Subject: Rover for our old ore workings

Hello,

We survey abandoned ore drifts where people can't stay for long. We need a remote-controlled exploration rover with an arm and a gripping hand. It is a research machine, one a year. We expect a premium product, but we won't pay for series tooling.

Without the arm it may be 1.6 m long, 850 mm wide over everything and 1.4 m high, and the whole machine may weigh 180 kg. It drives at 0.8 m/s, turns within a drift, climbs wet 20° ramps and clears 120 mm stones. Expect mud, dust and dripping water: IP54. There is no firedamp.

The arm carries 5 kg at its tool face, hand included, out to 800 mm. That face must follow ISO 9409-1-50-4-M6, so that our other tools fit. The hand holds our 1.3 kg X-ray analyser by its grip (38 x 46 mm) at any angle to the rock; we start it by radio. It also picks up stones of up to 140 mm, including ones on the floor 100 mm beside the vehicle.

A survey lasts 4 hours. Our chargers are for 48 V, and we plan for a mean draw of 240 W. The rover has to light its way, map the drift ahead and behind, and give the driver a view he can turn. We move sensors about between campaigns.

Anyone standing at either end must be able to stop it, and so must the driver by radio. It may not roll away or drop its arm when stopped.

Your workshop has machining, welding and electronics, with the usual suppliers for castings, sheet metal, plastics, rubber, springs, printing, gears and coatings. That should cover it.

Regards,
Mine survey group

**Design reasoning**

**What a wet drift asks of the machine**

I design for 165 kg, which weighs 1,620 N. A 20° ramp asks 1,620 × sin 20° = 554 N of thrust. Turning on the spot is harder, as decision 2 shows. Without firedamp, ordinary motors and a lithium battery are allowed.

**Turning without steering gear**

1. *Four fixed, driven wheels.* Steered wheels of 406 x 105 mm, turned 30°, each sweep 105 cos 30° + 406 sin 30° = 294 mm. At the 850 mm limit that leaves 262 mm between them, and two 150 mm gear motors end to end need 300. Tracks would fit, but they add rollers and seals that work in mud. So the left and right wheels turn the rover by their difference in speed.

2. *Wheel torque.* Track is 545 mm and wheelbase 640. With friction of 0.7, scrubbing round asks 0.7 × 1,620 × 0.32 / 0.545 = 666 N a side, or 666 / 2 × 0.203 = 68 N·m a wheel. Each gear motor gives 110, and has a holding brake.

3. *Hub shafts.* The motor's own bearings shouldn't take the scrubbing. Each wheel has a 42CrMo4 shaft in two 6205 bearings. With two wheels carrying everything, the outer bearing's journal sees 810 × 0.044 + 0.7 × 810 × 0.203 = 151 N·m, which is 98 MPa in 25 mm.

4. *Two drive boxes joined by four rails.* A folded and welded 5052 box at each end holds two motors and their controller. Four 40 mm slotted profiles join the boxes, and the battery lies between them. Welding moves a wall, so each milled side plate is 2.28 mm short and a shim, cut to the measured gap, fills the rest. There is no suspension: it would add joints and height. So a wheel may lift, and two alone then need 554 / 2 × 0.203 = 56 of 110 N·m each on the ramp.

**An arm that reaches the floor**

5. *Behind the cabinet, not on its roof.* On the roof the shoulder would be about 1,013 mm up. A stone 100 mm beside the tyre would then be √(1,013² + 425²) = 1,099 mm away, and at full stretch the middle of the hand's grip reaches 425 + 392 + √(95² + 253²) = 1,087 mm. The fingers could barely grasp it, and at hardly more than one angle. On the rear deck the shoulder is 565 mm up and the same stone 707 mm away.

6. *Six joints in two sizes.* Any position at any angle needs six axes. Three large and three small joints share one layout, so two casting patterns serve six housings. Hollow strain-wave reducers of 100:1 let the wires pass through the middle. A planetary reducer with 5 arcmin of play would let the tool swing 1.3 mm from the shoulder alone.

7. *What each axis needs and has.*
   - Shoulder: I estimate 143 N·m with the arm level and a full 5 kg beyond the hand's own weight. The reducer allows 108 mean and 157 peak; I limit the drive to 150. The motor's 1.4 N·m × 100, at some 75% efficiency, gives 105, about the mean. The elbow has the same drive and carries less.
   - Base: on a 20° slope, 143 × sin 20° = 49 N·m.
   - Wrists: about 12.7 N·m, estimated with hand and work at 5 kg together, against 11 mean and 28 peak.
   - Head tilt: about 1 kg at 70 mm is 0.7 N·m, against 3.

8. *Brakes that slip.* A solenoid pin drops between the spokes of a steel star, which a wave spring clamps to the rotor. In a large joint it slips at 180 N × 0.5 × 23.6 mm = 2.1 N·m, or 210 at the output, so it holds the level arm.

9. *Joints between links.* Spigots are held by radial screws. In a large joint, two 5 mm grooved pins carry the torque without play: 150 N·m / 72 mm = 2.1 kN each, or 2.9 kN when a brake slips at 210.

**One hand for a grip and a stone**

10. *Three fingers.* Plain parallel jaws suit the analyser's grip but touch a round stone at two points. Three jointed fingers wrap both. They open to about 155 mm at the last pads.

11. *One actuator a finger.* A spring keeps the finger straight until its root meets the work; then the cranks curl the outer phalanges. 450 N on at least 13.7 mm gives 6.2 N·m. The lead screws lock themselves, so the hand keeps its grip without power. A fourth motor spreads two fingers.

**Seeing, stopping and lasting four hours**

12. *Sensors on 20 mm slotted profile.* It needs no tooling, and lamps and scanners slide to new places. There is a laser scanner and a pair of lamps at each end, and two cameras with a third scanner on a pan-tilt head.

13. *Stopping.* There is a button above the wheels at each end, and a radio stop. Hand and head lose power at once. Wheels and arm brake under power, and 0.5 s later the contactor cuts them too, so that all 16 drives are dead. At 0.9 m/s on firm, level ground that is at most 0.45 m of travel.

14. *Energy.* 48 V × 30 Ah = 1,440 Wh. Worn to 80% and with a tenth left in it, the battery still gives 1,440 × 0.8 × 0.9 / 240 = 4.3 h. One of 20 Ah would last 4 h only when new and fully drained, and 2.9 h when worn. At about 450 Wh a litre, the cells take some 3 of the case's 9.6 litres.

15. *Cables.* Arm wires run inside the joints. The hand's two leads run outside in a spiral wrap with a spring retractor, and have plugs at both ends, so the hand comes off without opening the arm.

**Making one without series tooling**

- Frames, cage, roof rails: 6063 profile, sawn, drilled and tapped.
- Boxes, cabinet, decks, brackets: 5052 sheet, laser-cut, folded where needed, powder coated. Bends keep to the sheet's standard inner radii.
- Joint housings and elbow: sand-cast A356 from printed patterns, each with one core, milled at the seats.
- Flanges, shields, tube ends, hub housings: turned 6061. Rotor shafts: 7075.
- Finger bones, carriers and palm walls: milled 6061. The slots in bones and carriers are straight, for a disc cutter.
- Joint caps and hand covers: sintered PA12, which needs no mould.
- Sleeves: rubber-coated cloth stretched over blocks. Finger gloves: polyurethane in three shapes, cast in printed moulds.
- Bought: wheels, gear motors, reducers, frameless motors, bearings, actuators, battery, computers, sensors and controllers.

**Putting it together, and taking it apart**

1. Join the drive boxes with the rails; add the battery tray, wheel drives, wheels and decks.
2. Build the arm on its pedestal. Caps go on only when the wires are in their terminals.
3. Fit the arm with four M5 screws and one plug, all in the open.
4. Mount the cabinet and its wired plate, then cage, scanners, lamps and head.
5. Add hand, sleeves and outer leads.
6. Slide the battery in from the side and hold it with two thumb screws.

**Against the brief**

- Length: met, 1,440 of 1,600 mm from front lamp to rear camera.
- Width: met, 750 of 850 mm. The tyres take 650; the head's camera leads hang out on the left, seen from the front, and can snag. They must run inside the tyres' width.
- Height: met, 1,221 of 1,400 mm with the head tilting.
- Mass: met, 165 of 180 kg.
- Speed: met, 0.9 m/s against 0.8. Clearance: met, 140 mm under the boxes against 120.
- Turning on the spot: torque met, 68 of 110 N·m a wheel; to be tested in mud. The rover sweeps a circle of about 1.53 m, so the drift's width has to be asked.
- Ramp: thrust met, 554 of 4 × 110 / 0.203 = 2,167 N; grip on wet clay to be tested. It has to reach tan 20° = 0.36, or the tyres must change. The loaded arm can tip the rover when it stands across a slope, and when it climbs, as the arm's foot lies behind the rear axle. So beyond a tilt of 10° the inertial unit blocks unfolding, and the wheels while the arm is out. I take the platform's 1,400 N as 400 mm up and midway between the axles. Across a 10° slope it then holds with 1,400 × (0.272 × cos 10° - 0.4 × sin 10°) = 278 N·m against the 143 of the arm stretched downhill. On a 10° climb, with the arm out behind, it holds with 1,400 × (0.32 × cos 10° - 0.4 × sin 10°) = 344 against 143 + 252 × (0.565 × sin 10° + 0.045 × cos 10°) = 179. The mass centre is an estimate, so a tilt test has to confirm the limit.
- 5 kg at 800 mm: reach met, about 900 mm at the tool face with the tool pointing outward. The torque is within the peak: with the hand counted in the 5 kg, the shoulder needs at most 143 - 2.3 × 9.81 × 0.9 = 123 of 150 N·m. But my worst estimates exceed the mean ratings of shoulder and wrist, so long holds are to be tested and the mean torque in use worked out; above its rating, a reducer must be a size larger. For long holds the controller drops the brakes, which relieve the motors. A joint first sinks until a spoke meets the brake's pin, by up to 360° / 6 / 100 = 0.6°. From the shoulder alone that is some 9 mm at the tool, which needs that much room below it.
- Tool face: met, in its sizes (63 mm outside, 31.5 recess, four M6 on 50) and for other tools. The 6 mm dowel sits in the hand's coupling and leaves with it, and a 4 mm floor in the flange closes the wrist's bore. With the dowel in the flange and the bore open, another tool would need a hole for the one and a seal for the other.
- Analyser: to be tested. The wrap's slack limits how far the wrist may turn in sum. It is 0.36 m, of which half a turn of wrist 3 takes 0.25; the other joints' share has to be worked out.
- Stones: opening met, about 155 mm. The load is met for short lifts: a solid round stone of 140 mm weighs some 3.9 kg at 2.7 kg a litre, and of 5 kg the 2.3 kg hand would leave only 2.7. So for short lifts the controller's limit is 3.9 + 2.3 = 6.2 kg, which loads the wrists with some 18 of their 28 N·m, as the stone's middle also lies about 50 mm farther out than the analyser's grip. The shoulder stays within its 143 N·m, which allow for 5 kg beyond the hand. Tip force is an estimated 28 N, so the hold on large stones is to be tested. Ore of 4 kg a litre would make 5.7 kg, over the limit with the hand, so the buyer has to name the heaviest stone.
- Floor pick-up: distance met, 707 of 1,087 mm; the path round the wheel guard is to be tested with the controller's collision limits.
- 48 V: met. 4 h at 240 W: met, 4.3 h with a battery worn to 80% and a tenth left in it. With all lamps on and the computers busy, a new one lasts about 3 h.
- IP54: to be tested. Depth camera, hand camera, head scanner, pan-tilt drives, battery, panel lamps, side handles and tool socket are ordered to IP54, as nothing else covers them.
- Light and a view that turns: met, with 1,200 lm a lamp and 159° of pan each way. Mapping: a scanner looks each way; to be tested.
- Moving sensors about: met for lamps and scanners on the profiles; the depth camera and the sensors on the head have fixed places. That part is still open: the camera's post needs angles and slot nuts, and the head plate slots.
- Stops: met by layout; holding to be tested, at 554 / 4 × 0.203 = 28 N·m a wheel on the ramp. A brake that drops at speed loads a large reducer with up to 210 N·m, above its 157 peak, and a small one with 36, above its 28. That is only for rare emergencies, with an inspection afterwards; how many the reducers bear stays open until their maker says. The reducers are ordered for momentary peaks of at least 250 and 45 N·m, above both loads.
- Remote control: WLAN and the radio stop are aboard, but the driver's console isn't in the model yet. Range underground is to be tested, with relay stations if it falls short.
- Cost: not costed. Casting patterns and glove moulds for one machine are the weak point. Both are printed, and the gloves cast in polyurethane, as NBR would need heated metal moulds.

design.py (build123d, millimetres) builds the pieces and their assembly, and ends with product, the parts list, where each made piece names the folder of its shop programs. Part 1 of 5:

FILE: design.py
"""Mine exploration rover: four-wheel platform, six-axis arm in a sleeve, three-finger hand with a hand-held analyser."""
import math
from collections import defaultdict
from contextlib import contextmanager
from functools import cache
from itertools import accumulate
from types import SimpleNamespace

from build123d import *


# ---------------------------------------------------------------- stock and fasteners
THIN, SHEET, PLATE_5, PLATE_6, PLATE_10, PLATE_19 = 2.28, 3.04, 4.76, 6.35, 9.53, 19.05
BEND_R = {THIN: 2.5, SHEET: 4, PLATE_5: 6.5}
PITCH = {2.5: 0.45, 3: 0.5, 4: 0.7, 5: 0.8, 6: 1, 8: 1.25, 10: 1.5}
CLEAR = {2.5: 2.9, 3: 3.4, 4: 4.5, 5: 5.5, 6: 6.6, 8: 9, 10: 11}
COUNTERBORE = {3: 6.5, 4: 7.6}  # for cap screws; M3 to DIN 974
SLIP, PRESS, JOURNAL_PRESS = 0.03, 0.02, 0.01  # off the shaft at spigots; interference of a bearing's outer ring (N7) and inner ring (k5)
BONDED_SEAT = 0.02  # off a journal whose bearing is held by retaining compound
SPIGOT_SLIP = 0.07  # off the wide spigots of the arm and the hand, which pins or screws hold without play
WASHER = (6.4, 12, 1.6)  # ISO 7089, M6
FOAM, SPACER = 4.5, (5.3, 8, 3)  # the cabinet's gaskets, and bore, diameter and height of the spacers that they are squeezed down to
# Slotted profiles: side, groove opening, lip, half width under the lips, depth, core hole, thread in the core
P20 = SimpleNamespace(side=20, gap=5.3, lip=1.8, wide=5.6, deep=6.2, core=4.2, m=5, nut=(11.5, 8, 3.2))
P40 = SimpleNamespace(side=40, gap=8.2, lip=4.3, wide=10, deep=12.2, core=6.8, m=8, nut=(22, 13.5, 6.4))
ANGLE, ANGLE_HOLE = 20, 12.5
HEAD_BORE = 10  # a frame screw's head goes through the lips of the groove, and bears on the profile's core

# ---------------------------------------------------------------- platform
WHEEL_R, TYRE_W, TRACK, WHEELBASE = 203, 105, 545, 640
RIM_R, BEAD_R, BEAD_Z, LUGS = 115, 101.6, 32, 16  # 8 inch rim
WHEEL_PCD, HUB_PILOT = 80, 40
AXLE_Y = WHEELBASE / 2
BOX_X, BOX_Y0, BOX_Y1, BOX_Z0, BOX_Z1 = 172, 175, 385, 140, 450  # a drive box, outside
WRAP_X, BOX_T = BOX_X + 3, PLATE_5  # its inner wall and floor carry the frame
SIDE_SCREW_Z, DECK_SCREW_Y = (175, 255, 335, 415), (200, 300, 362)
SIDE_MID = BOX_X - PLATE_10 / 2
SIDE_SHIM = THIN  # a side plate is so much shorter than its box, and goes in loose; the shim is cut to the gap as welded, from sheet of 0.3 to 4.5
MOTOR_PCD, MOTOR_PILOT = 100, 62
RING_LEAD = (1.4, 20)  # length and angle of the lead-in for a hub's O-ring (ISO 3601-2)
WHEEL_Z = TRACK / 2 - BOX_X  # the wheel's middle, from the side plate
HUB_BEARING_Z, HUB_SEAL_Z, HUB_LENGTH = (4, 49), 68, 76
HUB_JOURNAL, HUB_TRACK, HUB_FLANGE = 25 + JOURNAL_PRESS, 35, 13  # the seats of the bearings and of the seal's lip are ground
HUB_SHOULDER_Z = 1  # the shaft's shoulder stands clear of the gear motor's sleeve, since each is located by its own bearings
KEY_Z, KEY_L = -23, 40  # DIN 6885 A 6 x 6 x 40
DECK_Z, DECK_X, DECK_Y, DECK_NOTCH = BOX_Z1 + PLATE_6, 315, 535, 155
RAIL_X, RAIL_Z = 110, (200, BOX_Z1 - 20)
CONTROLLER_Z, CONTROLLER_HOLES = 335, [(x, z) for x in (-70, 70) for z in (-35, 35)]
BOX_GLAND_Z, FRONT_GLAND_X, REAR_GLAND_X = 270, (-40, 40), (-40, 0, 40)
TRAY_X, TRAY_Y, TRAY_SCREW_Y, BATTERY_LUG = 168, 150, 128, 152
BATTERY = (270, 216, 165)
TRAY_Z = RAIL_Z[0] + 20
BEARER_Y = 100
STOP_AT, STOP_HOLES = (240, 470), [(0, -22), (0, 22)]

# ---------------------------------------------------------------- cabinet and roof
CAB_X, CAB_Y0, CAB_Y1, CAB_H, CAB_FLANGE = 278, -263, 133, 443, 24
CAB_TOP = DECK_Z + CAB_H
CAB_MID, CAB_DEEP = (CAB_Y0 + CAB_Y1) / 2, CAB_Y1 - CAB_Y0
CAB_FEET = [(x, y) for x in (-245, 245) for y in (-215, BEARER_Y)]
FLOOR_GLANDS = [(-60, 66), *[(x, 40) for x in (-75, -45, -15, 15, 45, 75)]]
LID_SKIRT = 20
LID_Z = CAB_TOP + SPACER[2]
ROOF_Z = LID_Z + THIN
ROOF_RAIL_Y, ROOF_SCREW_X = (CAB_Y0 + 12, CAB_Y1 - 12), (-225, 0, 225)
POST_X, POST_Y, POST_H = -146, -85, 58
ANTENNA_AT, ANTENNA_HOLES = (232, -80), [(0, -35), (0, 35)]
PANEL_HOLE = 22.3  # IEC 60947-5-1 panel hole
SIGNALS = [("Red", -241, 796), ("Yellow", -241, 742), ("Green", -241, 688)]
BUTTONS = [("Yellow", 242, 796), ("Blue", 242, 742), ("Red", 242, 688)]
CAPPED = [(-192, 758), (-144, 758)]
SOCKETS = [(7, 758), (55, 758), (102, 758), (149, 758), (121, 667)]
KEY_SWITCH, HOSE_AT, VENT_AT, NET_SOCKET = (-95, 758), (-47, 758), (-200, 866), (-241, 644)
LAMP_SOCKET, USB_SOCKET, WHIP_AT = SOCKETS[3], SOCKETS[2], (258, 485)
ENTRY_AT, ENTRY_SIZE, ENTRY_WINDOW = (-10, 683), (108, 70), (82, 44)
ENTRY_SCREWS = [(x, z) for x in (-47, 47) for z in (-28, 28)]
ENTRY_WAYS = [(x, z) for z in (11, -11) for x in (-30, -10, 10, 30)]
GLAND_PLATE_Z, GLAND_PLATE = 554, (394, 128)
GLAND_PLATE_SCREWS = [(x, z) for x in (-187, 0, 187) for z in (-55, 55)]
HANDLE_Z, HANDLE_CUT, HANDLE_SCREWS = 722, (112, 88), [(y, z) for y in (-64, 64) for z in (-50, 50)]
HOSE_OUT, LOOM_Z, COIL_AT, COIL = 48, 850, (-335, -262, 567), (56, 92)
BACK_ENTRY_AT, BACK_WAYS, BACK_SOCKETS = (200, 520), ENTRY_WAYS[:7], {"Power socket": (-110, 750), "Data socket": (-150, 715)}
# The mounting plate and what stands on it, from the middle of the floor
TRAY_PLATE, TRAY_PLATE_UP = (450, 330), 25
PLATE_POSTS = [(x, y) for x in (-210, 210) for y in (-145, 145)]
ARM_BOX_AT, ARM_BOX_HOLES = (-115, -38), [(x, y) for x in (-78, 78) for y in (-108, 108)]
DIN_RAILS = {"DIN rail": ((99, -100), 250), "Short DIN rail": ((-150, 117), 112)}  # middle and length; EN 60715, 35 x 7.5
POWER_AT, POWER_BOARD = (100, 15), (150, 90)
POWER_HOLES = [(x, y) for x in (-70, 0, 70) for y in (-40, 40)]
POWER_FEEDS = {"plus": (53, -30), "minus": (64, -11), "to contactor": (35, -30), "from contactor": (17, -30)}
POWER_PLUGS = {"front": (-48, 32), "rear": (-16, 32), "arm": (16, 32), "converters": (48, 32)}
FUSE_AT = (3.6, -20)  # from its plug
IMU_AT, IMU_HOLES = (150, 130), [(-24, 0), (24, 0)]

# ---------------------------------------------------------------- cage, lamps, sensors
CAGE_X, CAGE_Y, GUARD_Y = 136, -580, -740
CAGE_Z0, GUARD_Z, CAGE_MID_Z, CAGE_Z1 = 230, 350, 440, 570
CAGE_TOP_Y, CAGE_POST_Y = -562, -372
PC_SIZE, PC_Y, PC_FINS = (292, 84, 320), (-528, -432), 34
PC_ANGLE_X = 60
REAR_Y, REAR_Z, REAR_MID_Y, DEPTH_POST = 650, (CAGE_Z0, 430), 500, 150
BRACE_Y = (410, 620)
SCANNER_EARS, SCANNER_SCREW_X, SCANNER_SIDE = 51, 30, [(-30, 0), (-52, 0)]
LAMP_D, LAMP_UP, LAMP_PIVOT, LAMP_LUG = 115, 72, 18, 30
LAMPS = [(-CAGE_X, -640, -47, 43), (CAGE_X, -685, 38, 9)]  # place, turn, tip
REAR_LAMP_Y = 605
JUNCTION_X, JUNCTION_EARS = -68, 33
HEAD_Z = ROOF_Z + 40 + POST_H + PLATE_6
PAN_H, TILT_Z, TILT_HALF, HEAD_TOP = 40, 82, 22, 38
PAN_HOLES = [(x, y) for x in (-24, 24) for y in (-24, 24)]
HEAD_HOLES = [(x, y) for x in (-10, 10) for y in (-11, 11)]
HEAD_PLATE = (-88, 104, -50, 48)
HEAD_CAMERA_X, HEAD_CAMERA_Y, HEAD_SCANNER_X = (3, 71), (-22, 26), -55

# ---------------------------------------------------------------- arm
ARM_Y, PEDESTAL_Y, ARM_SOCKET_Z, ARM_PLUG = 365, (280, 439), 385, 40
ARM_Z = DECK_Z + PLATE_19
FOOT_D, FOOT_H, FOOT_PCD, FOOT_FLANGE = 149, 24, 132, 11  # four 8.5 holes and two 8 pins on 132
FOOT_ROOM, FOOT_FLOOR, FOOT_FLAT, FOOT_WIRE_Z = 50, 2, 74, 5.5  # the room in which the arm's lead turns, the floor under it, and the seat of its gland
UPPER_ARM, FOREARM, ELBOW_OFFSET, FLANGE_OUT = 425, 392.25, 56.15, 35.3
UPPER_ARM_ANGLE, FOREARM_ANGLE, TOOL_ANGLE = 104.5, 25.5, -14  # above +x
TOOL_D, TOOL_PCD, TOOL_RECESS = 63, 50, 31.5  # ISO 9409-1-50-4-M6
UPPER_TUBE, FOREARM_TUBE, TUBE_PLUG, ELBOW_NECK, ELBOW_H = (88.9, 3), (76.2, 2.1), 25, 70, 104
TUBE_BORED, BOND, TUBE_PIN = 0.5, 0.1, 4  # a link tube's ends are bored so much over the drawn bore; play for the glue; its cross pins
RATIO, STANDOFF_H, BOARD_T = 100, 12, 1.6
CAP_FOAM, CAP_GASKET = 3, 2  # a cap's gasket, free and with the cap down on its standoffs
# A joint: z points out of its output, z = 0 is the face that the next link sits on, and its branch points along x
LARGE = SimpleNamespace(
    name="Large", barrel=122, length=112, cap=130, cap_r=10, drop=65.2, reach=70.65, branch=88,
    spigot=72, spigot_h=13, cup=44, pocket=(36, 46.5), radial=(6, 30, 4), pins=(5, 60, 8), wire=(50.5, 7, 5),
    out=6, seat=27, flange=(115, 9), flange_screws=(12, 102, 4, 16), case=(90, 27.5), output=(76, 57, 12), input=(42, 35.5, 35, 29), input_z=60.5,
    stator=(85, 13, 63, 51, 5.5, 2.2), stator_z=61.5, star=(31, 82.3, 25), clamp=(43, 51.6, 0.8), chamber=(110, 86), web=3, bearing=(25, 37, 7), pin_r=28,
    posts=(48, 3), tube=(22.225, 3.05), tube_top=21, steady=(20, 27, 4), steady_z=76, shaft_bore=22, board=106, seal=(106, 116), magnet=(31, 3))
SMALL = SimpleNamespace(
    name="Small", barrel=80, length=92, cap=111, cap_r=6, drop=47, reach=47.65, branch=66,
    spigot=46, spigot_h=8.5, cup=24, pocket=(28, 31.2), radial=(4, 45, 3), pins=(4, 90, 10), wire=(33.6, 4.5, 3),
    out=4, seat=23, flange=(74, 7), flange_screws=(8, 64, 3, 12), case=(54, 26), output=(45, 34, 8), input=(27, 20.5, 18, 14), input_z=55.5,
    stator=(60, 10, 43, 33, 4.5, 1.8), stator_z=55, star=(21, 71.9, 20), clamp=(26, 31.6, 0.4), chamber=(74, 75.5), web=2.5, bearing=(12, 21, 5), pin_r=19,
    posts=(33.3, 2.5), tube=(12.7, 2.77), tube_top=11.5, steady=(10, 15, 3), steady_z=66.5, shaft_bore=10.2, board=72, seal=(65, 75), magnet=(23, 2.5))
LINING_T, STAR_T, WAVE_H, CLAMP_T = 0.5, 1.52, 1.6, 0.91  # the layers of a brake's friction clamp, from the rotor's shoulder back
SEAL_Z, SEAL_H = 8.5, 6  # floor and height of a joint's lip seal
DISC_Z, DISC_T, READER_H = 0.6, 0.6, 1.63  # a code disc's face from the end of its hub, and its thickness; height of the AEDR-8300 that reads it
BRAKE_ANGLE, BRIDGE_ANGLE, LEAD_ANGLE, POST_ANGLE = 120, 240, 290, 60
SLEEVE_T = 1.5
# Sleeves: rows of x along the link, y0 to y1 along the joint's axis, z0 to z1 across, and how full the section is
UPPER_SLEEVE = [(-70, -42, 142, -70, 70, 5), (22, -42, 142, -70, 70, 5), (55, -24, 140, -68, 68, 4), (85, 4, 134, -62, 66, 2.8), (160, 10, 122, -62, 54, 2.1),
                (200, 19.1, 111.3, -46.1, 46.1, 2), (232, 19.1, 111.3, -46.1, 46.1, 2), (275, 8, 126, -72, 60, 2.2), (335, 4, 134, -102, 70, 2.7), (370, -24, 140, -102, 76, 4),
                (405, -42, 144, -96, 80, 5), (516, -42, 144, -76, 76, 5)]
FOREARM_SLEEVE = [(-62, -24, 118, -62, 62, 4), (10, -24, 118, -80, 68, 3.6), (42, -6, 116, -106, 66, 3), (58, 4, 114, -120, 61, 2.7), (78, 12, 112, -138, 55, 2.4), (110, 12, 108, -168, 48, 2.1), (150, 12, 104, -178, 44, 2),
                  (182, 13, 102, -148, 46, 2), (212, 14, 100, -108, 44, 2), (246, 16.4, 95.9, -62, 39.7, 2), (272, 16.4, 95.9, -62, 39.7, 2), (300, 12, 108, -69, 54, 2.3), (328, 12, 122, -74, 57, 3),
                  (352, -8, 130, -72, 56, 4), (374, -26, 132, -64, 54, 5), (443, -26, 132, -56, 52, 5)]
WRIST_SLEEVE = [(-3, -43, 43, -41.6, 43, 2), (20, -58, 68, -41.6, 80, 2.2), (42, -67, 82, -41.6, 102, 2.3), (64, -70, 80, -41.6, 95, 2.3), (88, -64, 66, -41.6, 72, 2.3),
                (124, -51, 53, -41.6, 54, 2.3)]
HAND_SLEEVE = [(-3, -43, 43, -41.6, 43, 2), (18, -70, 66, -41.6, 54, 2.1), (40, -84, 86, -41.6, 60, 2.3), (72, -72, 82, -41.6, 62, 2.4), (98, -54, 80, -41.6, 58, 2.8),
               (116, -44, 80, -41.6, 54, 3), (156, -10, 80, -38, 42, 2.4)]
STRAPS = {"Upper arm": (UPPER_SLEEVE, 216, 140), "Forearm": (FOREARM_SLEEVE, 259, 35)}  # its sleeve, its place along the link, and the angle of its guide ring about the link
STRAP_W, STRAP_T = 18, 2
# The spiral wrap round the hand's two leads, the rings that it slides in, and what holds it on the back panel
WRAP_D, GUIDE_BORE, GUIDE_T, GUIDE_UP, GUIDE_FOOT = 22, 30, 6, 27, (26, 16, 3)
WRAP_CLIP, LEAD_CLIP, CLIP_WALL, CLIP_LEGS = (WRAP_D, 14.4, 5, 19), (5, 11.4, 4, 9.5), 2.3, 1.6  # P-clips: bore, width, screw, and from the bore to the screw
WRAP_CLIP_AT, BIGHT_R = (-221, 760), 68
RETRACTOR_AT, RETRACTOR_HOLES, RETRACTOR_OUT, RETRACTOR_RING = (WRAP_CLIP_AT[0] - WRAP_CLIP[3] + BIGHT_R, 470), [(-22, 0), (22, 0)], 23, 30

# ---------------------------------------------------------------- hand: z along the tool from the flange, x from the thumb to the other fingers
COUPLING_D, COUPLING_H, HAND_BASE_D, HAND_BASE_Z, HAND_SCREW_Z = 72, 14, 116, 21, 6.3
FINGER_X, FINGER_Y, FINGER_Z, PALM_Z = 45, 38, 120, 124
PHALANX, HALF = (57, 38, 38), 13  # lengths, and half of the square section
TONGUE, FORK, LINK_SLOT, KNUCKLE = 7.5, 9.3, 3.4, 13.5  # half widths, and the room round a knuckle
CARRIER_HALF, SPINE, HEEL, PUSH_FORK = 7, (11.5, 20.5), (-7, 4.5), 5.5  # a finger's carrier: half width, front and back of its spine from the axle, and its heel and fork from the actuator's pin
AXLE, AXLE_BUSH, CRANK_T = 6, (8, 3), 1.9  # a finger's axle, outside and length of the bushes that it swings on, and a crank's plate
CRANK_HOLES = (3.98, 4.03)  # for the cranks' pin, in the far and in the near one
PUSH_PIN, PUSH_CASE, PUSH_TUBE, PUSH_MOTOR, PUSH_ROD = (-75, -16), (6, 60), 12, (20, 15), (8, 42)  # a finger's actuator: its pin from the axle, its case from that pin, tube, motor and its offset, rod
CRANK_PIN, BACK_PIN, STOP_PIN = (18, -90), (8.5, -120), (8.5, 115)  # link pins of the straight finger, by radius and angle from their knuckles
SPRING_PIN, SPRING_EYE, FINGER_SPRING = (17.5, 5.5), (46.5, 9), (0.7, 5.8)  # the spring's ends on the first phalanx and on the first link; its wire and diameter
FINGER_OPEN, FINGER_SHUT, FINGER_ANGLE = -22, 14, 0  # of the first phalanx
CURL_MOST, CURL_ANGLE = 60, 40.5  # of the second phalanx on the first
SLIDE_T, SLIDE_PLAY, SLIDE_Z = 0.3, 0.12, (52, 121)  # the bronze strip between a spreading finger's carrier and the wall
WALL_X = FINGER_X - SPINE[1] - SLIDE_T - SLIDE_PLAY  # outer face of the palm's walls
WALL_FOOT_Y, WALL_TOP_Y = 16, 18
SPREAD_Z, CRANK_Z, CRANK_R, CARRIER_LUG, LUG_END = 102, 68, 10, 14, 4
SPREAD_CASE, SPREAD_WORM, SPREAD_SQUARE, SPREAD_BROACH = 17, 17, 5, 4.94  # the spread drive: half of its case, from its output to its worm, the square on the output and in the crank
SPREAD_HOLES, DRIVER_HOLES = [(-13, CRANK_Z - 13), (13, CRANK_Z - 13)], [(-20, 45), (20, 45)]
COVER, COVER_WALL, COVER_SCREWS, COVER_TAPER = (144, 126, 10), 2.5, (50, 35), 38
COVER_LAND = 2  # the upright edge inside a cover's foot
HAND_CAMERA_X, HAND_CAMERA_Z, HAND_CAMERA_HOLES = -76, 48, [(-50, -8), (-50, 8)]
HAND_SOCKET_AT, HAND_DRAINS = (0, -50), [(20, -48), (20, 48)]
LEAD_CLIP_AT, CAMERA_SOCKET_AT = (-60, 26), (-12, 24)  # the clip of each lead, under the camera's bracket, and the socket in the camera's back
HAND_PLUG, CAMERA_PLUG = (11, 17, 24), (10, 6, 14)  # angled plugs: diameter, from the socket to the bend, and from there to the cable
GRIP_Z, GRIP, PALM_PAD = 171, (38, 46), 20
GLOVE_RIBS = (26.5, 38.5, 50.5), (6.5, 19, 31.5), (6.5, 19, 31)
PAD, PAD_X = (11, 24, 3), ((23, 37), (19,), (19.5, 32))


# ---------------------------------------------------------------- features, used inside BuildPart
UP, DOWN = (Align.CENTER, Align.CENTER, Align.MIN), (Align.CENTER, Align.CENTER, Align.MAX)
ADD, CUT = Mode.ADD, Mode.SUBTRACT
X, Y, Z = Vector(1, 0, 0), Vector(0, 1, 0), Vector(0, 0, 1)
FLIP = Rot(180, 0, 0)


def polar(r, angle):
    return r * math.cos(math.radians(angle)), r * math.sin(math.radians(angle))


def spot(at, z, x=None):
    """A place whose z points out of the face."""
    z = Vector(z)
    return Plane(origin=at, z_dir=z, x_dir=x or (Y if abs(z.X) > 0.9 else X if abs(z.X) < 1e-9 else Z)).location


def on_top(points, z):
    return [Pos(x, y, z) for x, y in points]


def under(points, z):
    return [Pos(x, y, z) * FLIP for x, y in points]


def shifted(points, by):
    return [(by[0] + x, by[1] + y) for x, y in points]


def lifted(spots, by):
    return [s * Pos(0, 0, by) for s in spots]


def circle_of(n, pcd, start=0):
    return [polar(pcd / 2, start + k * 360 / n) for k in range(n)]


def radial(n, r, z, start):
    return [Rot(0, 0, start + k * 360 / n) * spot((r, 0, z), X) for k in range(n)]


def block(x0, x1, y0, y1, z0, z1, mode=ADD, r=0, about=Axis.Z):
    with BuildPart(mode=Mode.PRIVATE) as box:
        with Locations(((x0 + x1) / 2, (y0 + y1) / 2, (z0 + z1) / 2)):
            Box(abs(x1 - x0), abs(y1 - y0), abs(z1 - z0))
        if r:
            fillet(box.edges().filter_by(about) if about else box.edges(), r)
    add(box.part, mode=mode)


def pegs(d, height, spots, mode=ADD):
    with Locations(*spots):
        Cylinder(d / 2, height, align=UP, mode=mode)


def rod(d, z0, z1, mode=ADD):
    pegs(d, abs(z1 - z0), [Pos(0, 0, min(z0, z1))], mode)


def hexagon(across, z0, z1):
    with BuildSketch(Plane.XY.offset(z0)) as flats:
        RegularPolygon(across / 2, 6, major_radius=False)
    extrude(flats.sketch, amount=z1 - z0)


def turn(*points, mode=ADD):
    """Revolves an outline of (r, z) about z; a third number is the chamfer at that corner."""
    line = []
    for k, p in enumerate(points):
        ways = [Vector(*q[:2]) - Vector(*p[:2]) for q in (points[k - 1], points[(k + 1) % len(points)])]
        line += [Vector(*p[:2]) + way.normalized() * p[2] for way in ways] if len(p) > 2 else [Vector(*p)]
    with BuildSketch(Plane.XZ) as half:
        Polygon(*[(p.X, p.Y) for p in line], align=None)
    revolve(half.sketch, Axis.Z, mode=mode)


def slab(points, z0, z1, plane=Plane.XY, mode=ADD):
    """Extrudes an outline of (x, y) from z0 to z1; a third number is the radius at that corner."""
    with BuildSketch(plane.offset(z0)) as shape:
        Polygon(*[p[:2] for p in points], align=None)
        for p in points:
            if len(p) > 2:
                fillet(shape.vertices().sort_by_distance((*p[:2], 0))[0], p[2])
    extrude(shape.sketch, amount=z1 - z0, dir=plane.z_dir, mode=mode)


def both_sides(points):
    return [*points, *[(-p[0], *p[1:]) for p in points[::-1]]]


def fold(path, t, width, plane=Plane.XZ):
    """Bent sheet: path is its outer face, running with the metal on its left."""
    p = [Vector(*q) for q in path]
    left = [Z.cross(b - a).normalized() for a, b in zip(p, p[1:])]
    inner = [q + (a + b) * (t / (1 + a.dot(b))) for q, a, b in zip(p, left[:1] + left, left + left[-1:])]
    radii = [(), *[(BEND_R[t] + t,)] * (len(p) - 2), ()]
    slab([*[(q.X, q.Y, *r) for q, r in zip(p, radii)], *[(q.X, q.Y, *[v - t for v in r]) for q, r in zip(inner[::-1], radii)]], -width / 2, width / 2, plane)


def holes(d, depth, spots):
    with Locations(*spots):
        Cylinder(d / 2, depth, align=DOWN, mode=CUT)


def blind_holes(d, depth, drill, further, spots):
    """The drill goes further than tap or reamer, and ends in its point."""
    r, floor = round(drill, 1) / 2, depth + further
    with BuildPart(mode=Mode.PRIVATE) as tool:
        turn((0, 0), (d / 2, 0), (d / 2, -depth), (r, -depth), (r, -floor), (0, -floor - 0.6 * r))
    with Locations(*spots):
        add(tool.part, mode=CUT)


def blind_taps(m, depth, spots):
    blind_holes(m, depth, m - PITCH[m], 2.5 * PITCH[m], spots)


def blind_reams(d, depth, spots):
    blind_holes(d, depth, d - 0.2, 0.6, spots)


def countersinks(m, depth, spots):
    """For ISO 10642 heads."""
    holes(CLEAR[m], depth, spots)
    with Locations(*spots):
        Cone(0.12 * m, 1.12 * m, m, align=DOWN, mode=CUT)


def tapped(m, depth, spots, male=False, pitch=None):
    """The threads of a bought piece, for the product's list."""
    return [{"male": male, "d": m, "pitch": pitch or PITCH[m], "from": list(s.position), "to": list((s * Pos(0, 0, -depth)).position)} for s in spots]


# ---------------------------------------------------------------- flowing bodies, through rows of (x, y0, y1, z0, z1, n)
def quarters(row, side):
    """The poles of the two curves that make the outline on one side of z = 0; n: 2 an ellipse, 5 nearly square."""
    x, y0, y1, z0, z1, n = row
    middle, high, full = (y0 + y1) / 2, z1 if side > 0 else z0, (2 ** (-1 / n) - 0.5) / 0.375
    return [[(x, y, 0), (x, y, full * high), (x, middle + full * (y - middle), high), (x, middle, high)] for y in (y0, y1)]


def closed_end(row, depth, how):
    """Rows that close an end over depth: a barrel about "y", or "flat" with an edge of that radius."""
    x, y0, y1, z0, z1, n = row
    for f in (0.25, 0.7, 1):
        edge, fz = (abs(depth) * (1 - f), 1) if how == "flat" else (0, f)
        yield x + depth * (1 - math.sqrt(1 - f * f)), y0 + edge, y1 - edge, z0 * fz + edge, z1 * fz - edge, n


def steps_and_slopes(rows):
    """For curves that pass through the rows and never overshoot them."""
    steps = [math.hypot(b[0] - a[0], max(abs(v - u) for u, v in zip(a[1:5], b[1:5]))) for a, b in zip(rows, rows[1:])]
    rates = [[(v - u) / h for u, v in zip(a, b)] for a, b, h in zip(rows, rows[1:], steps)]
    return steps, [rates[0], *([2 * p * q / (p + q) if p * q > 0 else 0 for p, q in zip(a, b)] for a, b in zip(rates, rates[1:])), rates[-1]]


def inset(row, slope, wall):
    leans = [math.atan2(slope[i] * (-1) ** i, slope[0]) for i in range(1, 5)]
    shift = wall * math.sin(max(leans, key=abs))
    return row[0] + shift, *[v - (-1) ** i * (wall / math.cos(t) - shift * math.tan(t)) for i, (v, t) in enumerate(zip(row[1:5], leans), 1)], row[5]


def flowing(rows, start, end, side, wall=0):
    """The half of a smooth body that lies on one side of z = 0. With wall: the room inside it."""
    for way, how in ((1, start), (-1, end)):
        first, *rest = rows[::way]
        rows = [*(closed_end(first, way * how[0], how[1]) if how else [first]), *rest][::way]
    steps, slopes = steps_and_slopes(rows)
    rows = [inset(row, slope, wall) for row, slope in zip(rows, slopes)]
    faces, rim = [], []
    for a, b, p, q, h in zip(rows, rows[1:], slopes, slopes[1:], steps):
        span = [a, [u + v * h / 3 for u, v in zip(a, p)], [u - v * h / 3 for u, v in zip(b, q)], b]
        for poles in zip(*[quarters(row, side) for row in span]):
            faces.append(Face.make_bezier_surface(poles))
            rim.append(Edge.make_bezier(*[curve[0] for curve in poles]))
    for row in (rows[0], rows[-1]):
        curves = quarters(row, side)
        rim.append(Edge.make_line(curves[0][0], curves[1][0]))
        faces.append(Face(Wire([rim[-1], *[Edge.make_bezier(*curve) for curve in curves]])))
    return Solid(Shell([*faces, Face(Wire(rim))]))


# ---------------------------------------------------------------- standard parts
@cache
def make_screw(kind, m, length):
    with BuildPart() as screw:
        tip = [(0, -length), (m / 2, -length, min(0.1 * m, 0.6))]
        if kind == "ISO4762":
            head = {2.5: 4.5, 3: 5.5, 4: 7, 5: 8.5, 6: 10, 8: 13}[m] / 2
            turn(*tip, (m / 2, 0), (head, 0), (head, m, 0.1 * m), (0, m))
            top = m
        elif kind == "ISO7380":
            head, top = {3: 5.7, 4: 7.6, 5: 9.5, 6: 10.5, 8: 14}[m] / 2, 0.55 * m
            turn(*tip, (m / 2, 0), (head, 0), (head, 0.15 * top), (0.8 * head, 0.6 * top), (0.45 * head, top), (0, top))
        elif kind == "ISO10642":
            turn(*tip, (m / 2, -0.62 * m), (1.12 * m, 0), (0, 0))
            top = 0
        elif kind == "TAPPING":
            turn((0, -length), (0.3, -length), (m / 2, 0.8 * m - length), (m / 2, 0), (0.95 * m, 0), (0.95 * m, 0.8 * m, 0.9), (0, 0.8 * m))
            return screw.part
        else:
            turn(*tip, (m / 2, 0), (0, 0))
            hexagon(1.6 * m, 0, 0.64 * m)
            return screw.part
        with BuildSketch(Plane.XY.offset(top)):
            RegularPolygon((0.4 if kind == "ISO4762" else 0.31) * m, 6, major_radius=False)
        extrude(amount=-0.4 * m, mode=CUT)
    return screw.part


@cache
def make_ring(bore, outside, height):
    with BuildPart() as ring:
        rod(outside, 0, height)
        rod(bore, 0, height, CUT)
    return ring.part


def make_bearing_ring(bore, outside, width, inner):
    split = bore + 0.32 * (outside - bore)
    return make_ring(bore, split, width) if inner else make_ring(split + 0.2, outside, width)


@cache
def make_nut(m, across, height, collar=0):
    with BuildPart() as nut:
        hexagon(across, 0, height)
        if collar:
            rod(0.92 * across, height, height + collar)
        rod(m, 0, height + collar, CUT)
    return nut.part


@cache
def make_clinch_nut(m, shank, outside, height):
    with BuildPart() as nut:
        turn((m / 2, -0.9), (shank / 2, -0.9), (shank / 2, 0), (outside / 2, 0), (outside / 2, height), (m / 2, height))
    return nut.part


@cache
def make_pin(d, length, edge=0.3):
    with BuildPart() as pin:
        turn((0, 0), (d / 2, 0, edge), (d / 2, length, edge), (0, length))
    return pin.part


@cache
def make_o_ring(bore, cord):
    with BuildPart() as ring:
        Torus((bore + cord) / 2, cord / 2)
    return ring.part


def make_wave_washer(bore, outside, t):
    """Three waves, at their working height."""
    rise = (WAVE_H - t) / 2
    with BuildPart() as washer:
        edges = [Edge.make_spline([(*polar(d / 2, a), rise + polar(rise, 3 * a)[0]) for a in range(0, 360, 10)], periodic=True) for d in (bore, outside)]
        extrude(Face.make_surface_from_curves(*edges), amount=t, dir=Z)
    return washer.part


@cache
def make_standoff(m, height, across, stud=8):
    with BuildPart() as post:
        hexagon(across, 0, height)
        rod(m, -stud, 0)
        holes(m, 7.5, [Pos(0, 0, height)])
    return post.part


@cache
def make_shoulder_screw(d, length, m, thread, head, head_h):
    """The origin lies where the shoulder seats."""
    with BuildPart() as screw:
        turn((0, -thread), (m / 2, -thread, 0.3), (m / 2, 0), (d / 2 - SLIP / 2, 0), (d / 2 - SLIP / 2, length), (head / 2, length), (head / 2, length + head_h, 0.3), (0, length + head_h))
        with BuildSketch(Plane.XY.offset(length + head_h)):
            RegularPolygon(d / 4, 6, major_radius=False)
        extrude(amount=-head_h / 2, mode=CUT)
    return screw.part


@cache
def make_slot_nut(side, m):
    """The origin lies on the profile's face; the groove runs along x."""
    p = P20 if side == 20 else P40
    length, width, thick = p.nut
    with BuildPart() as nut:
        slab(both_sides([(width / 2, -p.lip), (width / 2, -p.lip - 0.6 * thick), (0.4 * width, -p.lip - thick)]), -length / 2, length / 2, Plane.YZ)
        holes(m, p.deep, [Pos()])
    return nut.part


@cache
def make_angle():
    with BuildPart() as angle:
        slab([(0, 0), (ANGLE, 0), (ANGLE, 3), (3, ANGLE), (0, ANGLE)], -9, 9, Plane.XZ)
        block(3, ANGLE, -6.5, 6.5, 3, ANGLE, CUT)
        holes(CLEAR[5], 3, [Pos(ANGLE_HOLE, 0, 3)])
        with BuildSketch(Plane.YZ):
            SlotCenterPoint((0, (ANGLE / 2 + ANGLE_HOLE) / 2), (0, ANGLE_HOLE), CLEAR[5])
        extrude(amount=3, mode=CUT)
    return angle.part


@cache
def make_gland():
    with BuildPart() as gland:
        rod(16, -12, 0)
        hexagon(19, 0, 3.5)
        rod(15, 3.5, 6)
        hexagon(19, 6, 16)
        turn((0, 16), (9, 16), (9, 22, 2.5), (0, 22))
        rod(9, -12, 22, CUT)
    return gland.part


@cache
def make_socket(thread, deep, bezel, high, mate):
    """A circular connector that a plug screws into; z = 0 is the panel's face."""
    with BuildPart() as socket:
        turn((0, -deep), (thread / 2, -deep, 0.5), (thread / 2, 0), (bezel / 2, 0), (bezel / 2, high, 0.5), (0, high))
        holes(mate, 7, [Pos(0, 0, high)])
    return socket.part


@cache
def make_plug(mate, d, length, arm=0):
    """z = 0 lies on its socket; with an arm, its cable leaves along x."""
    with BuildPart() as plug:
        top = length + (d / 2 if arm else 0)
        turn((0, -6.5), (mate / 2, -6.5, 0.4), (mate / 2, 0), (d / 2, 0, 0.4), (d / 2, 7, 0.4), (d / 2 - 1, 7), (d / 2 - 1, 8), (d / 2, 8, 0.4), (d / 2, top, 2), (0, top))
        if arm:
            pegs(d - 1.5, arm, [spot((0, 0, length), X)])
    return plug.part


@cache
def make_p_clip(d, wide, m, reach):
    """The origin lies under its screw, and the cable runs along y."""
    eye = spot((-reach, -wide / 2, d / 2 + CLIP_WALL), Y)
    with BuildPart() as clip:
        slab([(-reach, 1.2 - wide / 2), (m + 1, 1.2 - wide / 2, m - 0.5), (m + 1, wide / 2 - 1.2, m - 0.5), (-reach, wide / 2 - 1.2)], 0, CLIP_LEGS)
        pegs(d + 2 * CLIP_WALL - 0.2, wide, [eye])
        pegs(d, wide, [eye], CUT)
        holes(m + 0.3, CLIP_LEGS, [Pos(0, 0, CLIP_LEGS)])
    return clip.part


# ---------------------------------------------------------------- slotted profiles
def profile_outline(p):
    half, gap = p.side / 2, p.gap / 2
    knee = p.wide + 0.065 * p.side
    root = p.wide - (knee - (half - p.deep))
    groove = [(gap, half), (gap, half - p.lip), (p.wide, half - p.lip), (p.wide, knee), (root, half - p.deep)]
    side = [(half - 0.06 * p.side, half), *both_sides(groove), (0.06 * p.side - half, half)]
    return [tuple(round(v, 3) for v in polar(math.hypot(x, y), math.degrees(math.atan2(y, x)) + a)) for a in (0, 90, 180, 270) for x, y in side]


def bar(p, length, ends=(), heads=()):
    """A length of profile along z, tapped at the ends named (0, 1); heads: the side and the places of the screws that cross it."""
    with BuildPart() as profile:
        slab(profile_outline(p), 0, length)
        rod(p.core, 0, length, CUT)
        if ends:
            holes(p.m, 3 * p.m, [(FLIP, Pos(0, 0, length))[k] for k in ends])
        for side, heights in heads:
            across = [spot(side * p.side / 2 + Z * z, side) for z in heights]
            holes(CLEAR[5], p.side, across)
            holes(HEAD_BORE, p.deep, across)
    return profile.part


CROSS_L, MID_L, LONG_RAIL_L = 2 * CAGE_X + 20, 2 * CAGE_X - 20, ROOF_RAIL_Y[1] - ROOF_RAIL_Y[0] + 20
TOP_BAR_Y = CAGE_POST_Y + 10  # where the top side bars begin


def make_frame_rail():
    return bar(P40, 2 * BOX_Y0, (0, 1))


def make_head_post():
    return bar(P40, POST_H, (1,))


def make_cross_bar():
    return bar(P20, CROSS_L, heads=[(X, (10, CROSS_L - 10))])


def make_rear_cross_bar():
    return bar(P20, CROSS_L, heads=[(X, (10, CROSS_L - 10)), (-Y, [CROSS_L / 2])])


def make_middle_bar():
    return bar(P20, MID_L, (0, 1))


def make_bottom_side_bar():
    return bar(P20, -CAGE_Y - 10 - BOX_Y1, (0, 1), [(-Y, [-y - BOX_Y1 for y in PC_Y])])


def top_side_bar(outward):
    return bar(P20, TOP_BAR_Y - GUARD_Y - 10, (1,), [(outward, [TOP_BAR_Y - CAGE_TOP_Y]), (Y, [TOP_BAR_Y - y for y in (CAGE_POST_Y, *PC_Y, CAGE_Y)])])


def make_top_side_bar():
    return top_side_bar(X)


def make_left_top_side_bar():
    return top_side_bar(-X)


def make_guard_side_bar():
    return bar(P20, CAGE_Y - GUARD_Y - 20, (1,))


def make_cage_upright():
    return bar(P20, CAGE_Z1 - CAGE_Z0 - 20, (1,), [(X, [CAGE_MID_Z - CAGE_Z0 - 10])])


def make_cage_post():
    return bar(P20, CAGE_Z1 - 10 - DECK_Z, (0, 1))


def make_rear_side_bar():
    return bar(P20, REAR_Y - 10 - BOX_Y1, (0, 1), [(X, [REAR_MID_Y - BOX_Y1])])


def make_camera_post():
    return bar(P20, DEPTH_POST, (0, 1))


def make_roof_rail():
    return bar(P20, 2 * CAB_X + 4, heads=[(Y, [CAB_X + 2 + x for x in ROOF_SCREW_X])])


def make_long_rail():
    return bar(P20, LONG_RAIL_L)


def make_end_cap():
    with BuildPart() as cap:
        block(-10, 10, -10, 10, 0, 3, r=1.5)
        turn((0, -6), (P20.core / 2 + 0.02, -6, 0.5), (P20.core / 2 + 0.02, 0), (0, 0))
    return cap.part


BRACE_SCREWS = [(y, z) for y in BRACE_Y for z in REAR_Z]


def make_rear_brace():
    """Joins the rear frame's two levels into one deep beam, so that the screws in the box's wall only pull and shear; x is the robot's y, y is up"""
    (y0, y1), (z0, z1) = BRACE_Y, REAR_Z
    with BuildPart() as brace:
        block(y0 - 15, y1 + 15, z0 - 10, z1 + 10, 0, SHEET, r=8)
        block(y0 + 35, y1 - 35, z0 + 40, z1 - 40, 0, SHEET, CUT, 30)
        holes(CLEAR[5], SHEET, on_top(BRACE_SCREWS, SHEET))
    return brace.part


# ---------------------------------------------------------------- wheels: z runs outward along the axle
def mirrored(points):
    return [*points, *[(r, -z, *more) for r, z, *more in points[::-1]]]


def make_tyre():
    half = TYRE_W / 2
    with BuildPart(mode=Mode.PRIVATE) as lug:
        slab([(51, -5), (41, -9), (11, 26), (-9, 56), (6, 56), (21, 31)], -WHEEL_R - 2, -150, Plane.YZ)
        rod(2 * WHEEL_R, -half, half, Mode.INTERSECT)
        slab([(-160, -half), (-160, half - 5), (-166, half), (11 - WHEEL_R, half), (5 - WHEEL_R, 36), (-WHEEL_R - 2, 10), (-WHEEL_R - 2, -half)], -60, 60, Plane.XZ, Mode.INTERSECT)
    with BuildPart() as tyre:
        with BuildSketch(Plane.XZ) as section:
            Polygon(*mirrored([(BEAD_R, BEAD_Z), (RIM_R + 1, BEAD_Z), (134, half - 2), (WHEEL_R - 21, half - 2), (WHEEL_R - 14, 12)]), align=None)
            fillet(section.vertices().filter_by(lambda v: abs(v.Y) > half - 3), 20)
        revolve(axis=Axis.Z)
        add([Rot(0, 0, (k + 0.25) * 180 / LUGS) * (lug.part.mirror(Plane.XY) if k % 2 else lug.part) for k in range(2 * LUGS)])
        turn(*mirrored([(BEAD_R - 2, BEAD_Z - 7), (RIM_R + 3, BEAD_Z - 7), (138, half - 8), (168, half - 8), (178, 34), (WHEEL_R - 20, 12)]), mode=CUT)
    return tyre.part


def make_rim():
    outer = [(BEAD_R - 10, 13), (BEAD_R, 19), (BEAD_R, BEAD_Z), (RIM_R - 3, BEAD_Z), (RIM_R, BEAD_Z + 4), (RIM_R, BEAD_Z + 10)]
    inner = [(RIM_R - 3, BEAD_Z + 10), (RIM_R - 5, BEAD_Z + 3), (BEAD_R - 2.5, BEAD_Z + 3, 1.5), (BEAD_R - 2.5, 21), (BEAD_R - 12.5, 15), (BEAD_R - 12.5, 7), (78, 9), (66, 9), (56, 1.5), (HUB_PILOT / 2 + 0.1, 1.5)]
    back = [(HUB_PILOT / 2 + 0.1, -1.5), (57, -1.5), (67, 6), (78, 6), (BEAD_R - 12.5, 3), *[(r, -z) for r, z, *_ in inner[4::-1]]]
    with BuildPart() as rim:
        turn(*[(r, -z) for r, z in outer[::-1]], *outer, *inner, *back)
        holes(CLEAR[10], 3, on_top(circle_of(4, WHEEL_PCD, 45), 1.5))
        pegs(7, 26, [Pos(BEAD_R - 11.5, 0, 14) * Rot(0, -30, 0)])  # valve
    return rim.part


def make_hub_housing():
    (low, high), pilot, seat = HUB_BEARING_Z, (MOTOR_PILOT - SLIP) / 2, (52 - PRESS) / 2
    with BuildPart() as housing:
        turn((seat, -5, 0.5), (pilot, -5, 0.5), (pilot, -3.5), (pilot - 1.15, -3.5), (pilot - 1.15, -1.5), (pilot, -1.5), (pilot, 0), (57, 0, 0.5), (57, 18, 1), (42, 18), (42, 30), (36, 40),
             (36, HUB_LENGTH, 1), (seat, HUB_LENGTH, 0.7), (seat, high), (23, high), (23, low + 15), (seat, low + 15))
        blind_taps(6, 12, under(circle_of(4, MOTOR_PCD, 45), 0))
    return housing.part


def make_hub_shaft():
    face, (low, high), journal, track = WHEEL_Z - 1.5, HUB_BEARING_Z, HUB_JOURNAL / 2, HUB_TRACK / 2
    with BuildPart() as shaft:
        turn((0, -45), (10 - SLIP / 2, -45, 1), (10 - SLIP / 2, HUB_SHOULDER_Z), (journal, HUB_SHOULDER_Z, 0.6), (journal, low - 1.3), (11.95, low - 1.3), (11.95, low), (journal, low), (journal, high + 15),
             (16, high + 15), (16, high + 17), (track, high + 17, 1), (track, face - HUB_FLANGE), (52, face - HUB_FLANGE, 0.5), (52, face, 0.5), (HUB_PILOT / 2, face), (HUB_PILOT / 2, face + 12, 2), (0, face + 12))
        holes(10, HUB_FLANGE, on_top(circle_of(4, WHEEL_PCD, 45), face))
        with BuildSketch(Plane.YZ.offset(6.5)):
            with Locations((0, KEY_Z)):
                SlotOverall(KEY_L, 6, rotation=90)
        extrude(amount=4, mode=CUT)
    return shaft.part


def make_key():
    with BuildPart() as key:
        with BuildSketch():
            SlotOverall(KEY_L, 6)
        extrude(amount=6)
    return key.part


def make_circlip():
    with BuildPart() as clip:
        rod(31, 0, 1.2)
        rod(23.9, 0, 1.2, CUT)
        block(0, 20, -1.5, 1.5, 0, 1.2, CUT)
    return clip.part


def make_shaft_seal():
    with BuildPart() as seal:
        turn((26, 0), (26, 7), (18.5, 7), (17.4, 2.5), (18.2, 1), (20, 1), (20, 5), (24, 5), (24, 0))
    return seal.part


def make_wheel_motor():
    """Planetary gearbox, brushless motor, brake and encoder; z = 0 is its flange."""
    with BuildPart() as case:
        block(-45, 45, -45, 45, -10, 0, r=8)
        turn((0, 4), ((MOTOR_PILOT - SLIP) / 2, 4, 0.5), ((MOTOR_PILOT - SLIP) / 2, -10), (42, -10), (42, -72), (40, -72), (40, -128), (36, -128), (36, -150, 3), (0, -150))
        block(-14, 14, 30, 52, -122, -94, r=3, about=Axis.Y)
        holes(CLEAR[6], 10, on_top(circle_of(4, MOTOR_PCD, 45), 0))
        rod(35.4, -42.3, 4, CUT)
    return case.part


def make_wheel_motor_output():
    with BuildPart() as sleeve:
        turn((0, -42), (17.5, -42), (17.5, PLATE_10), (10, PLATE_10, 0.5), (10, -38), (0, -38))
        block(0, 12.8, -3, 3, -38, PLATE_10, CUT)
    return sleeve.part


# ---------------------------------------------------------------- drive boxes and frame
def make_side_plate():
    """The origin is the axle; x points to the robot's end, y up. It serves left and right, so both mouths of its seat lead the O-ring in."""
    x0, x1, y0, y1 = BOX_Y0 + BOX_T - AXLE_Y, BOX_Y1 - SHEET - SIDE_SHIM - AXLE_Y, BOX_Z0 + BOX_T - WHEEL_R, BOX_Z1 - WHEEL_R
    seat, (lead, angle) = MOTOR_PILOT / 2, RING_LEAD
    mouth = seat + lead * math.tan(math.radians(angle))
    with BuildPart() as plate:
        slab([(x0, y0, BEND_R[BOX_T] + 0.2), (x1, y0), (x1, y1), (x0, y1)], 0, PLATE_10)
        turn((0, 0), (mouth, 0), (seat, lead), (seat, PLATE_10 - lead), (mouth, PLATE_10), (0, PLATE_10), mode=CUT)
        holes(CLEAR[6], PLATE_10, on_top(circle_of(4, MOTOR_PCD, 45), PLATE_10))
        for x, way, depth in ((x0, -X, 11), (x1, X, 14)):
            blind_taps(5, depth, [spot((x, z - WHEEL_R, PLATE_10 / 2), way) for z in SIDE_SCREW_Z])
        blind_taps(5, 11, [spot((y - AXLE_Y, y1, PLATE_10 / 2), Y) for y in DECK_SCREW_Y])
    return plate.part


def make_side_shim():
    """Between a side plate and the welded wall; y is the height over the floor."""
    with BuildPart() as shim:
        block(-PLATE_10 / 2, PLATE_10 / 2, BOX_Z0 + BOX_T, BOX_Z1, 0, SIDE_SHIM)
        holes(CLEAR[5], SIDE_SHIM, on_top([(0, z) for z in SIDE_SCREW_Z], SIDE_SHIM))
    return shim.part


WALL_SCREWS = [(x, z) for x in (-SIDE_MID, SIDE_MID) for z in SIDE_SCREW_Z]


def on_box(points):
    return [spot((x, 0, z - BOX_Z0), -Y) for x, z in points]


def drive_box(glands):
    """Inner wall and floor; the origin is the foot of the wall."""
    with BuildPart() as wrap:
        fold([(0, BOX_Z1 - BOX_Z0), (0, 0), (BOX_Y1 - BOX_Y0 - SHEET, 0)], BOX_T, 2 * WRAP_X, Plane.YZ)
        holes(CLEAR[5], BOX_T, on_box(WALL_SCREWS))
        holes(CLEAR[8], BOX_T, on_box([(x, z) for x in (-RAIL_X, RAIL_X) for z in RAIL_Z]))
        holes(CLEAR[4], BOX_T, on_box([(x, CONTROLLER_Z + z) for x, z in CONTROLLER_HOLES]))
        holes(16.3, BOX_T, on_box([(x, BOX_GLAND_Z) for x in glands]))
    return wrap.part

def box_wall(bar_heights, sockets=()):
    """Welded to the floor from outside, so that no bead stands in a side plate's way; the wide holes allow for where the weld leaves it."""
    with BuildPart() as wall:
        block(-WRAP_X, WRAP_X, 0, SHEET, 0, BOX_Z1 - BOX_Z0)
        holes(6.5, SHEET, on_box(WALL_SCREWS))
        holes(CLEAR[5], SHEET, on_box([(x, z) for x in (-CAGE_X, CAGE_X) for z in bar_heights]))
        for z in sockets:
            holes(16.3, SHEET, on_box([(0, z)]))
    return wall.part


def make_front_drive_box():
    return drive_box(FRONT_GLAND_X)


def make_rear_drive_box():
    return drive_box(REAR_GLAND_X)


def make_front_box_wall():
    return box_wall([CAGE_Z0])


def make_rear_box_wall():
    return box_wall(REAR_Z, [ARM_SOCKET_Z])


def deck_screws(ys):
    return [(x, y) for x in (-SIDE_MID, SIDE_MID) for y in ys]


STOP_SCREWS = [(STOP_AT[0] + x, STOP_AT[1] + y) for x, y in STOP_HOLES]


def deck_plate():
    """Lid of a drive box and guard over its wheels; the origin is the robot's middle, y points to its end."""
    slab(both_sides([(DECK_X, BOX_Y0, 20), (DECK_X, DECK_Y, 45), (DECK_NOTCH, DECK_Y, 10), (DECK_NOTCH, BOX_Y1, 4)]), 0, PLATE_6)
    holes(CLEAR[5], PLATE_6, on_top(deck_screws(DECK_SCREW_Y[1:]) + STOP_SCREWS, PLATE_6))


def make_front_deck():
    """The cabinet holds its inner edge down, so that no screw of a wheel drive is covered."""
    with BuildPart() as deck:
        deck_plate()
        holes(CLEAR[6], PLATE_6, on_top([(x, -y) for x, y in CAB_FEET if y < 0], PLATE_6))
        holes(CLEAR[5], PLATE_6, on_top([(x, -CAGE_POST_Y) for x in (-CAGE_X, CAGE_X)], PLATE_6))
    return deck.part


def make_rear_deck():
    with BuildPart() as deck:
        deck_plate()
        countersinks(5, PLATE_6, on_top(deck_screws(DECK_SCREW_Y[:1]), PLATE_6))
    return deck.part


def make_edge_trim():
    """Round the outer edge of a wheel guard; its lips are drawn 0.1 into the plate."""
    def corner(grow, half, mode):
        slab([(DECK_NOTCH + 10, BOX_Y0 + 20), (DECK_X + grow, BOX_Y0 + 20), (DECK_X + grow, DECK_Y + grow, 45 + grow), (DECK_NOTCH + 10, DECK_Y + grow)], -half, half, mode=mode)

    with BuildPart() as trim:
        corner(2.5, PLATE_6 / 2 + 2.5, ADD)
        corner(0, PLATE_6 / 2 - 0.1, CUT)
        corner(-8, PLATE_6, CUT)
    return trim.part


def make_bearer():
    with BuildPart() as bearer:
        block(-CAB_X + 8, CAB_X - 8, -20, 20, 0, PLATE_6, r=5)
        countersinks(6, PLATE_6, on_top([(-RAIL_X, 0), (RAIL_X, 0)], PLATE_6))
        holes(CLEAR[6], PLATE_6, on_top([(x, 0) for x, y in CAB_FEET if y > 0], PLATE_6))
    return bearer.part


TRAY_SCREWS = [(x, y) for x in (-RAIL_X, RAIL_X) for y in (-TRAY_SCREW_Y, TRAY_SCREW_Y)]
BATTERY_SCREWS = [(-BATTERY_LUG, 0), (BATTERY_LUG, 0)]


def make_battery_tray():
    with BuildPart() as tray:
        fold([(-TRAY_Y, 25), (-TRAY_Y, 0), (TRAY_Y, 0), (TRAY_Y, 25)], SHEET, 2 * TRAY_X, Plane.YZ)
        holes(CLEAR[6], SHEET, on_top(TRAY_SCREWS, SHEET))
        holes(8.7, SHEET, on_top(BATTERY_SCREWS, SHEET))
    return tray.part


def make_battery():
    x, y, z = BATTERY[0] / 2, BATTERY[1] / 2, BATTERY[2]
    with BuildPart() as pack:
        block(-x, x, -y, y, 0, z, r=8)
        block(-BATTERY_LUG - 12, BATTERY_LUG + 12, -25, 25, 0, 5, r=6)
        block(x, x + 24, -50, 50, z - 50, z - 36, r=6)  # handle
        block(x, x + 14, -38, 38, z - 50, z - 36, CUT)
        pegs(30, 14, [spot((-x, -40, 70), -X)])  # keyed power socket
        holes(CLEAR[6], 5, on_top(BATTERY_SCREWS, 5))
    return pack.part


def make_thumb_screw():
    with BuildPart() as screw:
        turn((0, -14), (3, -14, 0.6), (3, 0), (6, 0), (6, 9), (12, 9), (12, 15, 1), (0, 15))
    return screw.part


def make_motor_controller():
    """z = 0 lies on the box's wall."""
    with BuildPart() as case:
        block(-78, 78, -43, 43, 0, 9, r=4)
        block(-62, 62, -43, 43, 9, 32, r=3)
        holes(4, 8, under(CONTROLLER_HOLES, 0))
    return case.part


def make_stop_base():
    """Emergency stop station, 68 x 68; its head points along x, and it stands on z = 0."""
    with BuildPart() as base:
        block(-13, 14, -34, 34, 0, 68, r=5, about=Axis.X)
        holes(5, 9, under(STOP_HOLES, 0))
    return base.part


def make_stop_lid():
    with BuildPart() as lid:
        block(14, 38, -34, 34, 0, 68, r=5, about=Axis.X)
        chamfer(lid.faces().sort_by(Axis.X)[-1].edges(), 2)
    return lid.part


def make_stop_head():
    with BuildPart() as head:
        turn((0, 0), (14, 0), (14, 12), (20, 14), (20, 27, 3), (0, 28))
    return head.part


# ---------------------------------------------------------------- cabinet: a panel's origin is the middle of its lower outer edge, its outside faces -y
def on_panel(points, at=(0, 0)):
    return [spot((at[0] + x, 0, at[1] + z - DECK_Z), -Y) for x, z in points]


def panel(width):
    fold([(CAB_FLANGE, CAB_H), (0, CAB_H), (0, 0)], THIN, width, Plane.YZ)


def lid_nut_holes():
    holes(6.4, THIN, on_top([(x, ROOF_RAIL_Y[0] - CAB_Y0) for x in ROOF_SCREW_X], CAB_H))


def window(at, width, height):
    block(at[0] - width / 2, at[0] + width / 2, -1, THIN + 1, at[1] - DECK_Z - height / 2, at[1] - DECK_Z + height / 2, CUT, 5, Axis.Y)


PANEL_NUTS = shifted(ENTRY_SCREWS, ENTRY_AT) + shifted(GLAND_PLATE_SCREWS, (0, GLAND_PLATE_Z))


def make_front_panel():
    with BuildPart() as front:
        panel(2 * CAB_X)
        lid_nut_holes()
        holes(PANEL_HOLE, THIN, on_panel([*[p[1:] for p in SIGNALS + BUTTONS], *CAPPED, *SOCKETS, KEY_SWITCH]))
        holes(32.3, THIN, on_panel([HOSE_AT]))
        holes(16.3, THIN, on_panel([VENT_AT, NET_SOCKET, WHIP_AT]))
        window(ENTRY_AT, *ENTRY_WINDOW)
        window((0, GLAND_PLATE_Z), GLAND_PLATE[0] - 40, GLAND_PLATE[1] - 40)
        holes(5.4, THIN, on_panel(PANEL_NUTS))
    return front.part


BACK_NUTS = shifted(ENTRY_SCREWS, BACK_ENTRY_AT) + shifted(RETRACTOR_HOLES, RETRACTOR_AT)


def make_back_panel():
    """It stands turned round, so its x is the robot's -x."""
    with BuildPart() as back:
        panel(2 * CAB_X)
        lid_nut_holes()
        window((-BACK_ENTRY_AT[0], BACK_ENTRY_AT[1]), *ENTRY_WINDOW)
        for d, points in ((PANEL_HOLE, BACK_SOCKETS.values()), (5.4, BACK_NUTS), (6.4, [WRAP_CLIP_AT])):
            holes(d, THIN, on_panel([(-x, z) for x, z in points]))
    return back.part


def make_side_panel():
    with BuildPart() as side:
        panel(CAB_DEEP - 2 * THIN)
        for way in (-1, 1):  # notched for the flanges of front and back
            block(way * (CAB_DEEP / 2 - CAB_FLANGE - 0.2), way * CAB_DEEP, -1, CAB_FLANGE + 1, CAB_H - THIN - BEND_R[THIN], CAB_H + 1, CUT)
        window((0, HANDLE_Z), *HANDLE_CUT)
        holes(CLEAR[4], THIN, on_panel(HANDLE_SCREWS, (0, HANDLE_Z)))
    return side.part


def make_cabinet_floor():
    with BuildPart() as floor:
        block(THIN - CAB_X, CAB_X - THIN, THIN - CAB_DEEP / 2, CAB_DEEP / 2 - THIN, 0, THIN)
        holes(CLEAR[6], THIN, on_top([(x, y - CAB_MID) for x, y in CAB_FEET], THIN))
        holes(16.3, THIN, on_top([(x, y - CAB_MID) for x, y in FLOOR_GLANDS], THIN))
        holes(7.1, THIN, on_top(PLATE_POSTS, THIN))
    return floor.part


LID_SCREWS = [(x, y - CAB_MID) for x in ROOF_SCREW_X for y in ROOF_RAIL_Y]
ANTENNA_SCREWS = [(ANTENNA_AT[0] + x, ANTENNA_AT[1] - CAB_MID + y) for x, y in ANTENNA_HOLES]


def make_lid():
    x, y, corner = CAB_X + THIN + 1, CAB_DEEP / 2 + THIN + 1, THIN + BEND_R[THIN]
    skirt = lambda half: [(half, THIN - LID_SKIRT), (half, THIN), (-half, THIN), (-half, THIN - LID_SKIRT)]
    with BuildPart() as lid:
        fold(skirt(x), THIN, 2 * (y - corner), Plane.XZ)
        fold(skirt(y), THIN, 2 * (x - corner), Plane.YZ)
        holes(CLEAR[5], THIN, on_top(LID_SCREWS, THIN))
        holes(CLEAR[4], THIN, on_top(ANTENNA_SCREWS, THIN))
        holes(10, THIN, [Pos(ANTENNA_AT[0], ANTENNA_AT[1] - CAB_MID, THIN)])
    return lid.part


def foam_frame(x, y, wide, corner, screws):
    """Closed-cell EPDM, with room for a spacer at each screw."""
    with BuildPart() as gasket:
        block(-x, x, -y, y, 0, FOAM, r=corner)
        block(wide - x, x - wide, wide - y, y - wide, 0, FOAM, CUT, 5)
        holes(SPACER[1] + 0.2, FOAM, on_top(screws, FOAM))
    return gasket.part


def make_lid_gasket():
    return foam_frame(CAB_X - 3, CAB_DEEP / 2 - 3, 20, 3, LID_SCREWS)
